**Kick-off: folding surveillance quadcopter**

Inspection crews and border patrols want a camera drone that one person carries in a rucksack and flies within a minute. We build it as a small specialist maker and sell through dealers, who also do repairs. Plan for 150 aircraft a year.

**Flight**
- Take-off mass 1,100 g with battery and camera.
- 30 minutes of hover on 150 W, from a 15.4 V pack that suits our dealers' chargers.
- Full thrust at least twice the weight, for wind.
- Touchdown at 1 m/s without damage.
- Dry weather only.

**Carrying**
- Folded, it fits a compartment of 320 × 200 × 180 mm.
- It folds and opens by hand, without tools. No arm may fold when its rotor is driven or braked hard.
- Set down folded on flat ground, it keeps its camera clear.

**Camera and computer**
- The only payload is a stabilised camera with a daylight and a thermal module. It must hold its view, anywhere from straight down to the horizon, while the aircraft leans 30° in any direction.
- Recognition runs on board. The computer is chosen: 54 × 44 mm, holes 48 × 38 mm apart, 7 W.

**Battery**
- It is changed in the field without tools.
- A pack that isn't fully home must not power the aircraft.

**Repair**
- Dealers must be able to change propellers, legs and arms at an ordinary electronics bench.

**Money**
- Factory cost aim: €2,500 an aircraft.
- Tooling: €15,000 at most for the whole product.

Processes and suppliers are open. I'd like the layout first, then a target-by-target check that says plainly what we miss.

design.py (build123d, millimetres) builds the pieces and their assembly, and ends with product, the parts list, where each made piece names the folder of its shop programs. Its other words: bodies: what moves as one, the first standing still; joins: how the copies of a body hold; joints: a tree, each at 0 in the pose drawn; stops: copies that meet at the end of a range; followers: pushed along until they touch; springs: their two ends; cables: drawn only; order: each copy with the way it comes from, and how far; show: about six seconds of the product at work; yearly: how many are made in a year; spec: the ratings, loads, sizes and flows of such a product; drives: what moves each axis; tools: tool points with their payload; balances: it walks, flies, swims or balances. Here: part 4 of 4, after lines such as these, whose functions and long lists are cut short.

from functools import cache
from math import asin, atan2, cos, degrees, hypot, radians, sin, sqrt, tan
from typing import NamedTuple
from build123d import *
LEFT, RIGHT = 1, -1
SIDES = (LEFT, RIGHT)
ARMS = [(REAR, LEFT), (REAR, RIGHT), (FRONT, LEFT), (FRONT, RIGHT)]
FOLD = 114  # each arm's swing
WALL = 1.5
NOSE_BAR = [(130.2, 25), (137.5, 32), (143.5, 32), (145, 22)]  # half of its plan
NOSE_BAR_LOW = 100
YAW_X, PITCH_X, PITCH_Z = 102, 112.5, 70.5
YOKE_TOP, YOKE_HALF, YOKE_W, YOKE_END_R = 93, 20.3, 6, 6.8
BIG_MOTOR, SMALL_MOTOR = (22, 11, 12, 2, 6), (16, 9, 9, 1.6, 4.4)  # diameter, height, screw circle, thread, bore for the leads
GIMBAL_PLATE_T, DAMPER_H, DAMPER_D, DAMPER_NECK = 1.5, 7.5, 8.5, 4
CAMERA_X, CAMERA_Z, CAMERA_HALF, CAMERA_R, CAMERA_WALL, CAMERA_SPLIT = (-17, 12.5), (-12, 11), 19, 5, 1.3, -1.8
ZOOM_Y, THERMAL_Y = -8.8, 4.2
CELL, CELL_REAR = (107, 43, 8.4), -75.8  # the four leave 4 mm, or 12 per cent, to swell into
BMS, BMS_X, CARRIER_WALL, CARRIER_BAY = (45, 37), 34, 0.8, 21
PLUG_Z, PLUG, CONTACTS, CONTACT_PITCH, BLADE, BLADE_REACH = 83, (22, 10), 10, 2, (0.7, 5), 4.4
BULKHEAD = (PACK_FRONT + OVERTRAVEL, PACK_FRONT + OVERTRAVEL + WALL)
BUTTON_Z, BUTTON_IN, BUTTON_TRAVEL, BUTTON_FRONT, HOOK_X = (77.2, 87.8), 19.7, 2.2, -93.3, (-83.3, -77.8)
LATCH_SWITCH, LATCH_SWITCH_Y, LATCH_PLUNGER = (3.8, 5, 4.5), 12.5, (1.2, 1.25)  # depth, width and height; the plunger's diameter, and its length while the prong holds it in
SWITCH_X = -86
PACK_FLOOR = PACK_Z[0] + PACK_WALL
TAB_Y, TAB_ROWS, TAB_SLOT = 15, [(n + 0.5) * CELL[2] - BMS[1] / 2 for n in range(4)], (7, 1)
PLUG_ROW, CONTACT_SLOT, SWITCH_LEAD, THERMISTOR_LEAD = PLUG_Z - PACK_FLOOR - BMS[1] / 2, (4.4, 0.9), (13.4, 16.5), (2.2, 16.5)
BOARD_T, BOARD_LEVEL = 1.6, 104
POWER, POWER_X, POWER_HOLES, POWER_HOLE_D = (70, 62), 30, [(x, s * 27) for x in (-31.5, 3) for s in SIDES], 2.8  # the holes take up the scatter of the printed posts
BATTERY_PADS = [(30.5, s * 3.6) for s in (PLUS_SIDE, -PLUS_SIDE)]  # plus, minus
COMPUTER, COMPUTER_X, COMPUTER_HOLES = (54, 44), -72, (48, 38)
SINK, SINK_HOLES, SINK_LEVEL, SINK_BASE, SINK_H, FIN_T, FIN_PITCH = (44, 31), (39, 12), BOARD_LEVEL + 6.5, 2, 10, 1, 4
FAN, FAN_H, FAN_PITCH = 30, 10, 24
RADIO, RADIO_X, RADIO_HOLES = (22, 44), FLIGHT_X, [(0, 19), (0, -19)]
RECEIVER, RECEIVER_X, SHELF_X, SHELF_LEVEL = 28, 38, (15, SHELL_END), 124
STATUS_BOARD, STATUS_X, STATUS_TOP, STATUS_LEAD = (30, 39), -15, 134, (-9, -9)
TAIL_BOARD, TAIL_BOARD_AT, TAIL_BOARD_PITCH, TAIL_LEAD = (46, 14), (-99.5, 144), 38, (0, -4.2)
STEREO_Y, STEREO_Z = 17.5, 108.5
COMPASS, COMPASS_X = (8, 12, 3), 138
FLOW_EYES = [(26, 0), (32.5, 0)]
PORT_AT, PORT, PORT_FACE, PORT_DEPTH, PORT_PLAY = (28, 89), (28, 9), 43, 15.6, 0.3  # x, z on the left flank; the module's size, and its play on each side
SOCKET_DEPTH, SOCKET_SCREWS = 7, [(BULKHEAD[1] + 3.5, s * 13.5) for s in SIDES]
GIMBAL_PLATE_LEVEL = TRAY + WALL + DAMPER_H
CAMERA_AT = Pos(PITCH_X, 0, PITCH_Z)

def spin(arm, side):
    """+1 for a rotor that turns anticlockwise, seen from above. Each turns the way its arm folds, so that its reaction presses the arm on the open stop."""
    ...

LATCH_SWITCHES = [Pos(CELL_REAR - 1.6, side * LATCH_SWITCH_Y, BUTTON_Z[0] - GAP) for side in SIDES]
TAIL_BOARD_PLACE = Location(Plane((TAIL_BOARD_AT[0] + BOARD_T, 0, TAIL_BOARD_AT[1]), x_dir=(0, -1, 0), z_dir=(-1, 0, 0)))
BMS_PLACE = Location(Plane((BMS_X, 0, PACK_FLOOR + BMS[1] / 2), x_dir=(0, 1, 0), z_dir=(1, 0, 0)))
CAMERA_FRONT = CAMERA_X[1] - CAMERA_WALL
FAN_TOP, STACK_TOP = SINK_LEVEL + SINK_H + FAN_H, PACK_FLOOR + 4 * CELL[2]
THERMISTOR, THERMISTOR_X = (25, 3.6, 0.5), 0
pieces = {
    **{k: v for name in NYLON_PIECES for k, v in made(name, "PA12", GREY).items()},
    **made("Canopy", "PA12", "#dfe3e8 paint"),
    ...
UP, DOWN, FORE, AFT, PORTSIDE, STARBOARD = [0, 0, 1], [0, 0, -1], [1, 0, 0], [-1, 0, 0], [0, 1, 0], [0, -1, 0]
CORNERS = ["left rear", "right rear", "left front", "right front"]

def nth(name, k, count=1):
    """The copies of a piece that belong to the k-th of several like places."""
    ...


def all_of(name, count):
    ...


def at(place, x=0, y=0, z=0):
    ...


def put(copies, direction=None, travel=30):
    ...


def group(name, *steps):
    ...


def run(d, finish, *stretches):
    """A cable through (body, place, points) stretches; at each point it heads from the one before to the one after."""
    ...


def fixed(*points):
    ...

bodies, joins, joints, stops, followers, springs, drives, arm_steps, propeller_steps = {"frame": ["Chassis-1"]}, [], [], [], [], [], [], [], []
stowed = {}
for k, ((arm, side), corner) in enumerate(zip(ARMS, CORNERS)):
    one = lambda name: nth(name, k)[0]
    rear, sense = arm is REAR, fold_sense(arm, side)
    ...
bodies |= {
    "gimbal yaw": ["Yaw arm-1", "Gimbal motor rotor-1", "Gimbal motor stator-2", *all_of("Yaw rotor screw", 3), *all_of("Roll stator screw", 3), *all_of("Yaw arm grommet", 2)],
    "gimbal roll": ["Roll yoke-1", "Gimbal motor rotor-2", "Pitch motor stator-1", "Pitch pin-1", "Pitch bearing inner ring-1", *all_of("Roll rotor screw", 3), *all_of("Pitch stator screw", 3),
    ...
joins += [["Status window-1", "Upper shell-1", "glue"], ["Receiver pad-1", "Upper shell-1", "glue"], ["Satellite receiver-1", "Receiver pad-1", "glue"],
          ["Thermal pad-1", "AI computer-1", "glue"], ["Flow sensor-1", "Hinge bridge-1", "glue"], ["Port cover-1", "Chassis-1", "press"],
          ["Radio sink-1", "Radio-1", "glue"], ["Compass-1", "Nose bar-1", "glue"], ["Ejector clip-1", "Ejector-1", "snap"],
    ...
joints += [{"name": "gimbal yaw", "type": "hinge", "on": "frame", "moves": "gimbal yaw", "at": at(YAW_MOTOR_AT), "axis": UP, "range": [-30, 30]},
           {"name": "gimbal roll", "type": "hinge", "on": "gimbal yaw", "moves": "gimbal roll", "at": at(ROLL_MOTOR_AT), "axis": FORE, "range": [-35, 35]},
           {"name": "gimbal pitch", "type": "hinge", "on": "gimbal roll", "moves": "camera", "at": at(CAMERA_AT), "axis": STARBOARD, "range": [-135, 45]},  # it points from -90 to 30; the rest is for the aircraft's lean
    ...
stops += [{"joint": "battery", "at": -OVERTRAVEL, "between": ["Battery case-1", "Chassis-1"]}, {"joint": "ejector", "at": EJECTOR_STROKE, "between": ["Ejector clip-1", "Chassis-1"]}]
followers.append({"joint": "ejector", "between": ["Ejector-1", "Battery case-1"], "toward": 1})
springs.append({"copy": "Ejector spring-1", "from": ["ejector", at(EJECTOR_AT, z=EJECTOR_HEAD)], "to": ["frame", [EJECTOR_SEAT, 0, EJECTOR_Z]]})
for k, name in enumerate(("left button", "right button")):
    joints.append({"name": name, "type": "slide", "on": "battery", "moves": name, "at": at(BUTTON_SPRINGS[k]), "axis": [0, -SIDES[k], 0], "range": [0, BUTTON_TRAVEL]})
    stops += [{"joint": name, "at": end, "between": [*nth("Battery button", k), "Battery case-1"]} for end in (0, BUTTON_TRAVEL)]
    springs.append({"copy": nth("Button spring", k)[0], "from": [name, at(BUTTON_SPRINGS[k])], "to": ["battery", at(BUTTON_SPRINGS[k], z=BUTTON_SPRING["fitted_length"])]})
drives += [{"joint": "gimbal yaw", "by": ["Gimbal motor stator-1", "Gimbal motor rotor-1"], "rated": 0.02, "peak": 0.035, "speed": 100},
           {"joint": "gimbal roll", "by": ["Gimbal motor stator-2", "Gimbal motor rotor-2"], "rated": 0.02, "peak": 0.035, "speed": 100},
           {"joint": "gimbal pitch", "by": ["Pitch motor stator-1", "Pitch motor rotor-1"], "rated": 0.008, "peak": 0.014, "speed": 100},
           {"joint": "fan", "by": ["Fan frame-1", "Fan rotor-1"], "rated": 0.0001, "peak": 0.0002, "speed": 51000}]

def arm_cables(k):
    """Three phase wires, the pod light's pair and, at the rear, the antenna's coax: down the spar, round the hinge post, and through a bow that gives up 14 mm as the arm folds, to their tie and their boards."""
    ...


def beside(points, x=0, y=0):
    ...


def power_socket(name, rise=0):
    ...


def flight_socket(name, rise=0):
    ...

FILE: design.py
def computer_socket(x, side, rise=0):
    return COMPUTER_X + x, side * 19.3, BOARD_LEVEL + BOARD_T + 3.5 + rise


def plugged(d, finish, start, *between, end):
    """A lead between two upright sockets, each given as a function of the height above it."""
    return run(d, finish, fixed(start(0), start(3), *between, end(3), end(0)))


def of(socket, *name):
    return lambda rise: socket(*name, rise)


def controller_socket(y, rise=0):
    return YAW_X - 8, y, GIMBAL_PLATE_LEVEL + GIMBAL_PLATE_T + 6 + rise / 3


def gimbal_way(across, out):
    """Through the hollow shafts of the yaw and roll motors, and over the yoke to the pitch motor, at a lead's own place in the bundle."""
    place = Pos(out, across, out)
    return [("gimbal yaw", place, [(YAW_X, 0, 112), (YAW_X, 0, 103), (YAW_X - 3, 0, 99.5), (86, 8.5, 97), (75, 9, 93), (71.8, 4, 82), (71.4, 0, 73.5), (73.8, 0, PITCH_Z), (80, 0, PITCH_Z)]),
            ("gimbal roll", place, [(90.5, 0, PITCH_Z), (92, 3.5, 72.5), (92.2, 8.5, 78), (92.5, 9, 86), (98, 10, 93.5), (106, 16, 93), (107, 24.5, 89), (111, 27, 81), (PITCH_X, 27, 74)])]


def gimbal_lead(d, across, out, start, *end):
    """From the hull, through all three axes, into the camera."""
    return run(d, BRAID, fixed(*beside([*start, (YAW_X, 0, 118)], out, across)), *gimbal_way(across, out),
               ("camera", CAMERA_AT * Pos(across, 0, out), [(0, 23.8, 0), (0, 20, 0), (0, 12, 0)]), ("camera", CAMERA_AT, end))


def computer_to_gimbal(x):
    return computer_socket(x, RIGHT), computer_socket(x, RIGHT, 3), (-54, -19, 124), (-30, -5, 129), (0, -4, 127), (14, -4, 121.5), (70, -5, 119), (88, -2, 120), (98, 0, 120.2)


# Supply rails
#   15.4 V (17.6 full), 77 Wh pack, 36 A peak: cells -> battery board (40 A fuse, monitor, gauge) -> blade connector -> two 14 AWG leads -> power board, with a 20 V surge diode.
#       The pack's processor reads the cells, their thermistor and the current, and reports them to the flight board by SMBus on two contacts. While the aircraft flies it only warns, and
#       opens its transistors for nothing but a short circuit. On the ground they stay open until both latch switches are closed. The pack switch works by a press and a long press; its ring blinks the charge.
#       Four three-phase bridges, each with a shunt: 8.5 A from the pack at most -> three 22 AWG PTFE wires a motor, 11 A at most. They sense back-EMF, brake electrically, and stop on a lost signal.
#       1 A fuse -> gimbal controller, 0.3 A -> yaw, roll and pitch motors with their encoders, and the camera's inertial sensor, by leads through the hollow shafts.
#   5 V, 2 A, flight converter on the power board, 1 A in all: flight board 0.35 A, drivers' processors 0.05 A, and radio 0.6 A behind a 1 A limiter. With any one branch shorted it gives 1.65 A at most.
#   5 V, 3 A, payload converter on the power board, 2.4 A in all: AI computer 1.4 A, its fan and four cameras 0.42 A, data port 0.5 A, and four pod lights 0.1 A behind a 0.2 A limiter.
#   3.3 V, 0.6 A, from the flight converter: a regulator each on the power board (drivers' processors and current amplifiers) and the flight board (processor, inertial sensor, barometer; compass behind 33 ohms).
#   The flight board feeds and reads the satellite receiver and the flow sensor, commands drivers and gimbal, and switches the tail and status lights; sensors and lights have a 0.25 A limiter each.
#   There is no stop button: the pack switch opens the battery board's transistors, and the radio's motor-cut command stops the drivers.
#   The gimbal's leads are 36 AWG and micro-coax, threaded before their contacts go into the plugs. The lid's two leads have loops that let it be lifted 70 mm.
BRAID, PAIR, POLES = "black plastic", "red plastic", ((-1, "red plastic"), (1, "black plastic"))
cables = [cable for k in range(4) for cable in arm_cables(k)] + [
    *[run(3, colour, fixed((BULKHEAD[1] + SOCKET_DEPTH, y, PLUG_Z), (POWER_X + x, y, PLUG_Z + 9.5), (POWER_X + x, y, BOARD_LEVEL))) for (x, y), colour in zip(BATTERY_PADS, ("red silicone", "black silicone"))],
    *[run(0.8, "tin", ("battery", Pos(), [(CELL_REAR + CELL[0], s * TAB_Y, PACK_FLOOR + (n + 0.5) * CELL[2]), (BMS_X, s * TAB_Y, PACK_FLOOR + (n + 0.5) * CELL[2])])) for n in range(4) for s in SIDES],
    run(1.2, PAIR, ("battery", Pos(), [(SWITCH_X, 0, PACK_FLOOR + 6), (-82, 0, 69), (-78.8, 0, 74), (-78.8, 2, 82), (-78.8, 10, 91), (-78.4, 17.5, 94.4), (-75, 20.4, 94.6), (-71, 20.4, 94.6), (-67, 20.4, 94.6), (20, 20.4, 94.6), (24, 20.4, 94.6), (28, 20.2, 94.6), (31, 16, 94.4), at(BMS_PLACE, *SWITCH_LEAD)])),
    run(0.8, PAIR, ("battery", Pos(), [(THERMISTOR_X + THERMISTOR[0] / 2, 0, STACK_TOP + 0.4), (26, 1.5, STACK_TOP + 0.6), at(BMS_PLACE, *THERMISTOR_LEAD)])),
    *[run(0.8, PAIR, ("battery", Pos(), [at(LATCH_SWITCHES[k], -1.4, 0, LATCH_SWITCH[2]), (-78.8, s * 13, 85), (-78.8, s * 17, 90), (-78.4, s * 20.5, 93.4), (-75, s * 21.9, 94.6), (-71, s * 21.9, 94.6), (-67, s * 21.9, 94.6),
                                         (20, s * 21.9, 94.6), (24, s * 21.9, 94.6), (28, s * 21.7, 94.6), (31, s * 19.8, 94.4), at(BMS_PLACE, s * (SWITCH_LEAD[0] + 4), SWITCH_LEAD[1])])) for k, s in enumerate(SIDES)],
    run(1.2, BRAID, fixed((BULKHEAD[1] + SOCKET_DEPTH, 0, PLUG_Z), (58, 0, PLUG_Z), (64.5, -3, 88), (66.3, -10, 98), (66.3, -10, 110), (60, -9, 118), (14, -8, 121), (2, -7, 127), flight_socket("battery", 4), flight_socket("battery"))),
    plugged(1.8, BRAID, of(power_socket, "flight"), (-0.5, 2, 124), (-4.5, 3.5, 129.5), end=of(flight_socket, "power")),
    plugged(1.8, PAIR, of(power_socket, "computer"), (2, 12, 120), (-4, 23, 123), (-22, 25, 123), (-50, 22, 120), end=of(computer_socket, 14, LEFT)),
    run(1.2, PAIR, fixed(power_socket("radio"), power_socket("radio", 3), (-1, -7, 115), (-6, -8, 109.5), (-14.2, -8, BOARD_LEVEL + 2.3))),
    plugged(1.2, PAIR, of(power_socket, "gimbal"), (66, 2, 122), (84, 4, 128), end=of(controller_socket, 4)),
    plugged(1, BRAID, of(flight_socket, "gimbal"), (-10, 11, 129), (3, 8, 126), (14, 7, 121.5), (62, -2, 121), (84, -4, 128), end=of(controller_socket, -4)),
    run(1.2, BRAID, fixed(flight_socket("receiver"), flight_socket("receiver", 3), (-38, 21, 130), (-50, 25, 130), (-64, 22, 131), (-72, 22, 136), (-64, 24, 140), (-50, 27.5, 136), (-30, 26, 132),
                          (-5, 22, 130), (8, 8, 129.5), (RECEIVER_X - RECEIVER / 2, 4, SHELF_LEVEL + WALL + 4))),
    run(1, BRAID, fixed(flight_socket("compass"), flight_socket("compass", 3), (-18, 9, 130), (2, 11, 126.5), (14, 12, 121), (62, 13, 119), (80, 12.5, 113.7), (95, 16, 112.7), (110, 12.5, 113.7),
                        (122, 9, 115), (131, 3, 114), (136, 0, 110), (COMPASS_X, 0, NOSE_BAR_LOW + WALL + COMPASS[2]))),
    plugged(1, BRAID, of(flight_socket, "computer"), (-46, 11, 127), (-54, 19, 121), (-62, 19.5, 116), end=of(computer_socket, 8, LEFT)),
    run(1, BRAID, fixed(flight_socket("radio"), flight_socket("radio", 3), (-24, -20.5, 127), (-21, -21.5, 115), (-19, -17, 108.5), (-18, -15, BOARD_LEVEL + BOARD_T))),
    run(1, BRAID, fixed(flight_socket("flow"), flight_socket("flow", 3), (-10, -11, 128.5), (3, -12, 125), (14, -12, 121), (60, -14, 118), (66.3, -14, 110), (66.3, -13, 98), (65.5, -8, 74), (61.5, -2, 63.5), (55.3, 0, 57), (51, 0, 46),
                        (FLOW_EYES[1][0] + 3.2, 0, 45))),
    *[run(0.8, colour, fixed(*beside([flight_socket("tail"), flight_socket("tail", 3), (-46, -9, 129), (-54, -18.5, 130), (-72, -19, 133), (-88, -19, 138), (-93, -6, 140)], y=-s / 2),
                             at(TAIL_BOARD_PLACE, TAIL_LEAD[0] + 1.8 * s, TAIL_LEAD[1]))) for s, colour in POLES],
    *[run(0.8, colour, fixed(*beside([flight_socket("status"), flight_socket("status", 3), (-38, -21, 130), (-52, -25, 131), (-66, -22, 133), (-72, -22, 138), (-63, -24, 141), (-48, -27.5, 136), (-34, -23, 131),
                                      (-26, -12, 129)], s / 2, s / 4), (STATUS_X + STATUS_LEAD[0] + 1.8 * s, STATUS_LEAD[1], STATUS_TOP - BOARD_T))) for s, colour in POLES],
    run(1, PAIR, fixed((COMPUTER_X, -FAN / 2, SINK_LEVEL + SINK_H + 1), (COMPUTER_X, -19, 116), computer_socket(0, RIGHT))),
    run(1, BRAID, fixed(computer_socket(14, RIGHT), computer_socket(14, RIGHT, 3), (-52, -12, 115), (-46, -6, 109), (RADIO_X - 11, -6, BOARD_LEVEL + 2.3))),
    run(1.2, BRAID, fixed(computer_socket(2, LEFT), computer_socket(2, LEFT, 3), (-62, 22, 122), (-40, 29, 124), (0, 34.5, 114), (PORT_AT[0] - 4, 34.2, 106), (PORT_AT[0], 32.5, 99), (PORT_AT[0], 29.5, PORT_AT[1] + PORT[1] / 2))),
    *[run(1, BRAID, fixed(computer_socket(-6, s), computer_socket(-6, s, 3), (-68, s * 21, 126), (-40, s * 23, 129), (0, s * 24, 123), (20, s * 17, 120.5), (62, s * 15, 120), (80, s * 12.5, 112.5),
                          (95, s * 16, 111.5), (110, s * 12.5, 112.5), (124, s * 12, 114.3), (131, s * 15, 113), (NOSE_BAR[-1][0] - WALL - 8, s * STEREO_Y, STEREO_Z + 2))) for s in SIDES],
    # The yaw, roll and pitch motors with their encoders
    run(1.2, BRAID, fixed((YAW_X - 12.5, 0, 122), (YAW_X - 16, 0, 119), (YAW_X - 15, 0, 115), (YAW_X - BIG_MOTOR[0] / 2, 0, 114.5))),
    run(1.2, BRAID, fixed((YAW_X - 0.6, -1.5, 121.4), (YAW_X - 0.6, -1.5, 118)), ("gimbal yaw", Pos(-0.6, -1.5, -0.6), gimbal_way(0, 0)[0][2][:3]),
        ("gimbal yaw", Pos(), [(86, -2, 96), (80.5, 0, 88), (79.5, 0, PITCH_Z + BIG_MOTOR[0] / 2)])),
    run(1.2, BRAID, fixed((YAW_X - 0.6, 1.5, 121.4), (YAW_X - 0.6, 1.5, 118)), *gimbal_way(1.5, -0.6), ("gimbal roll", Pos(), [(PITCH_X - 2, 24.5, PITCH_Z + 1), (PITCH_X - 2, YOKE_HALF - 1, PITCH_Z)])),
    gimbal_lead(0.8, -0.7, 0.7, [(YAW_X, 0, 121.4)], (-2, 5, 2), (-4, ZOOM_Y + 6.3, 3)),  # the camera's inertial sensor, straight to the gimbal controller
    gimbal_lead(1.5, 0, -0.7, computer_to_gimbal(7), (-1, 5, -1), (-2, ZOOM_Y + 6.3, -1)),  # the daylight camera's supply and video
    gimbal_lead(0.8, 0.7, 0.7, computer_to_gimbal(4), (1.2, 7, 1), (CAMERA_FRONT - 7, THERMAL_Y, 1))]  # the thermal camera's

order = [
    *arm_steps,
    group("bridge", put("Hinge bridge-1"), put("Flow sensor-1", UP)),
    group("radio", put("Radio-1"), put("Radio sink-1", UP)),
    group("computer", put("AI computer-1"), put("Thermal pad-1", UP), put("Heat sink-1", UP), put(all_of("Sink screw", 4), UP), put(["Fan frame-1", "Fan rotor-1"], UP), put(all_of("Fan screw", 2), UP)),
    group("flight board", put("Flight board-1"), put(all_of("Flight board grommet", 4), UP)),
    group("gimbal base", put("Gimbal plate-1"), put("Plate grommet-1", UP), put(["Gimbal motor stator-1", "Gimbal motor rotor-1"], DOWN), put(all_of("Yaw stator screw", 3), UP), put("Gimbal controller-1", UP), put(all_of("Controller screw", 4), DOWN)),
    group("yoke", put("Roll yoke-1"), put("Yoke grommet-1", FORE, 8), put("Pitch grommet-1", PORTSIDE)),
    group("yaw arm", put("Yaw arm-1"), put("Yaw arm grommet-1", DOWN), put("Yaw arm grommet-2", AFT), put(["Gimbal motor stator-2", "Gimbal motor rotor-2"], FORE), put(all_of("Roll stator screw", 3), AFT)),
    group("right camera half", put("Right camera shell-1"), put(["Pitch bearing outer ring-1", "Pitch bearing inner ring-1"], STARBOARD), {"put": ["Daylight camera-1"], "path": [[-1.3, 0, 0], [0, 30, 0]]}),
    group("camera", put("Left camera shell-1"), put(["Pitch motor stator-1", "Pitch motor rotor-1"], PORTSIDE), {"put": ["Thermal camera-1"], "path": [[0, -0.1, 0], [-1.3, 0, 0], [0, -30, 0]]},
          put(all_of("Pitch rotor screw", 3), STARBOARD), put("@right camera half", STARBOARD), put(all_of("Camera screw", 2), PORTSIDE)),
    group("nose", put("Nose bar-1"), {"put": ["Compass-1"], "path": [[0, 0, 10.4], [-30, 0, 0]]}, put(all_of("Stereo camera", 2), AFT)),
    group("tail", put("Tail lens-1"), put("Tail light board-1", FORE), put(all_of("Tail board screw", 2), FORE)),
    group("lid", put("Upper shell-1"), put("Status window-1", DOWN, 40), put("Receiver pad-1", UP), put("Satellite receiver-1", UP), put("Canopy-1", UP, 50), put(all_of("Canopy screw", 4), DOWN),
          put("Status light board-1", DOWN), put(all_of("Status board screw", 2), DOWN)),
    *[group(f"button {k + 1}", put(nth("Battery button", k)), put(nth("Button spring", k), [0, -side, 0])) for k, side in enumerate(SIDES)],
    # The tabs are threaded through carrier and board and soldered on the bench, and the finished core is lowered into its case. The latch switches go in with the buttons squeezed, so that their plungers pass down the prongs' notches
    group("battery board", put("Battery board-1"), put("Battery plug-1", FORE), put("Tab carrier-1", AFT)),
    group("core", put("Cell-1"), *[put(cell, UP) for cell in all_of("Cell", 4)[1:]], put("@battery board", FORE), put("Cell thermistor-1", UP), put(all_of("Cell pad", 2), UP)),
    group("battery", put("Battery case-1"), put("Pack switch-1", DOWN), put("@core", UP, 45), put("@button 1", UP), put("@button 2", UP), put(all_of("Latch switch", 2), UP), put("Battery lid-1", UP)),
    group("aircraft", put("Chassis-1"), put("Ejector spring-1", AFT, 20), put("Ejector-1", AFT), put("Ejector clip-1", UP, 60),
          put("@left front arm", DOWN, 60), put("@right front arm", DOWN, 60), {"put": nth("Hinge washer", 2, 2), "path": [[0, 0, 3], [5.5, 0, 0], [0, 0, 70]]}, put(all_of("Upper hinge screw", 2), UP, 70),
          put("@bridge", DOWN), put(nth("Hinge washer", 1, 2), DOWN), put(nth("Lower hinge screw", 1, 2), DOWN),
          put("@left rear arm", UP, 40), put("@right rear arm", UP, 40), put(all_of("Hinge washer", 2), DOWN, 50), put(all_of("Lower hinge screw", 2), DOWN, 50),
          put(all_of("Cable tie", 4)) | {"in_place": "tied"},
          {"put": ["Battery socket-1"], "path": [[7.5, 0, 0], [0, 0, 50]]}, put(all_of("Socket screw", 2), UP, 50), put("Data port-1", PORTSIDE), put(all_of("Port screw", 2), PORTSIDE), put("Port cover-1", PORTSIDE),
          put("Power board-1", UP), put(all_of("Power board screw", 4), UP), put("@radio", UP), put(all_of("Radio screw", 2), UP), put("@flight board", UP), put(all_of("Flight board screw", 4), UP),
          put("@computer", UP), put(all_of("Computer screw", 4), UP),
          put(all_of("Gimbal damper", 4), UP), put("@gimbal base", UP), put("@yaw arm", DOWN, 60), put(all_of("Yaw rotor screw", 3), DOWN), put("@yoke", FORE, 50), put(all_of("Roll rotor screw", 3), FORE),
          put("@camera", DOWN, 40), put(all_of("Pitch stator screw", 3), PORTSIDE), put("Pitch pin-1", STARBOARD),
          put("@nose", UP), put(all_of("Nose bar screw", 2), UP), put("@tail", UP, 40), put(all_of("Lens screw", 2), UP, 60),
          put("@lid", UP, 70), put(all_of("Tail screw", 4), DOWN, 70), put(all_of("Nose screw", 4), DOWN, 60), *propeller_steps),

    put("@battery"), put("@aircraft", FORE, 160) | {"aside": {nth("Battery button", k)[0]: [0, -side * BUTTON_TRAVEL, 0] for k, side in enumerate(SIDES)}}]

spinning = lambda turns: {f"{corner} rotor": 360 * turns * spin(*a) for corner, a in zip(CORNERS, ARMS)} | {"fan": 720 * turns}
folds = lambda angle, corners: {f"{corner} fold": angle for corner in corners}
product = {
    "name": "Folding surveillance quadcopter",
    "yearly": 150,
    "pieces": pieces, "bodies": bodies, "joins": joins, "joints": joints, "stops": stops, "followers": followers, "springs": springs, "drives": drives, "cables": cables, "order": order,
    "balances": True,
    "tools": [{"on": "Daylight camera-1", "at": at(CAMERA_AT, CAMERA_X[1], ZOOM_Y), "payload_kg": 0}],  # the camera is the payload
    "show": [{"move": spinning(3) | {"gimbal pitch": -70, "gimbal yaw": 25}, "seconds": 1.2, "steady": True}, {"light": True, "seconds": 0.2},
             {"move": spinning(6) | {"gimbal pitch": -20, "gimbal yaw": -25, "gimbal roll": 20}, "seconds": 1.2, "steady": True},
             {"move": spinning(8) | {"gimbal pitch": 0, "gimbal yaw": 0, "gimbal roll": 0}, "seconds": 0.8},
             {"move": {name: angle + spinning(8).get(name, 0) for name, angle in stowed.items()}, "seconds": 0.8},
             {"move": folds(FOLD, CORNERS[2:]), "seconds": 1}, {"move": folds(FOLD, CORNERS[:2]), "seconds": 1}],
    "spec": {"grams": 1100,
             "volts": 15.4, "watts": 150, "run_hours": 0.5,
             "loads": [{"on": base, "newtons": 6.7, "way": UP} for base in all_of("Motor base", 4)]},  # full thrust
}
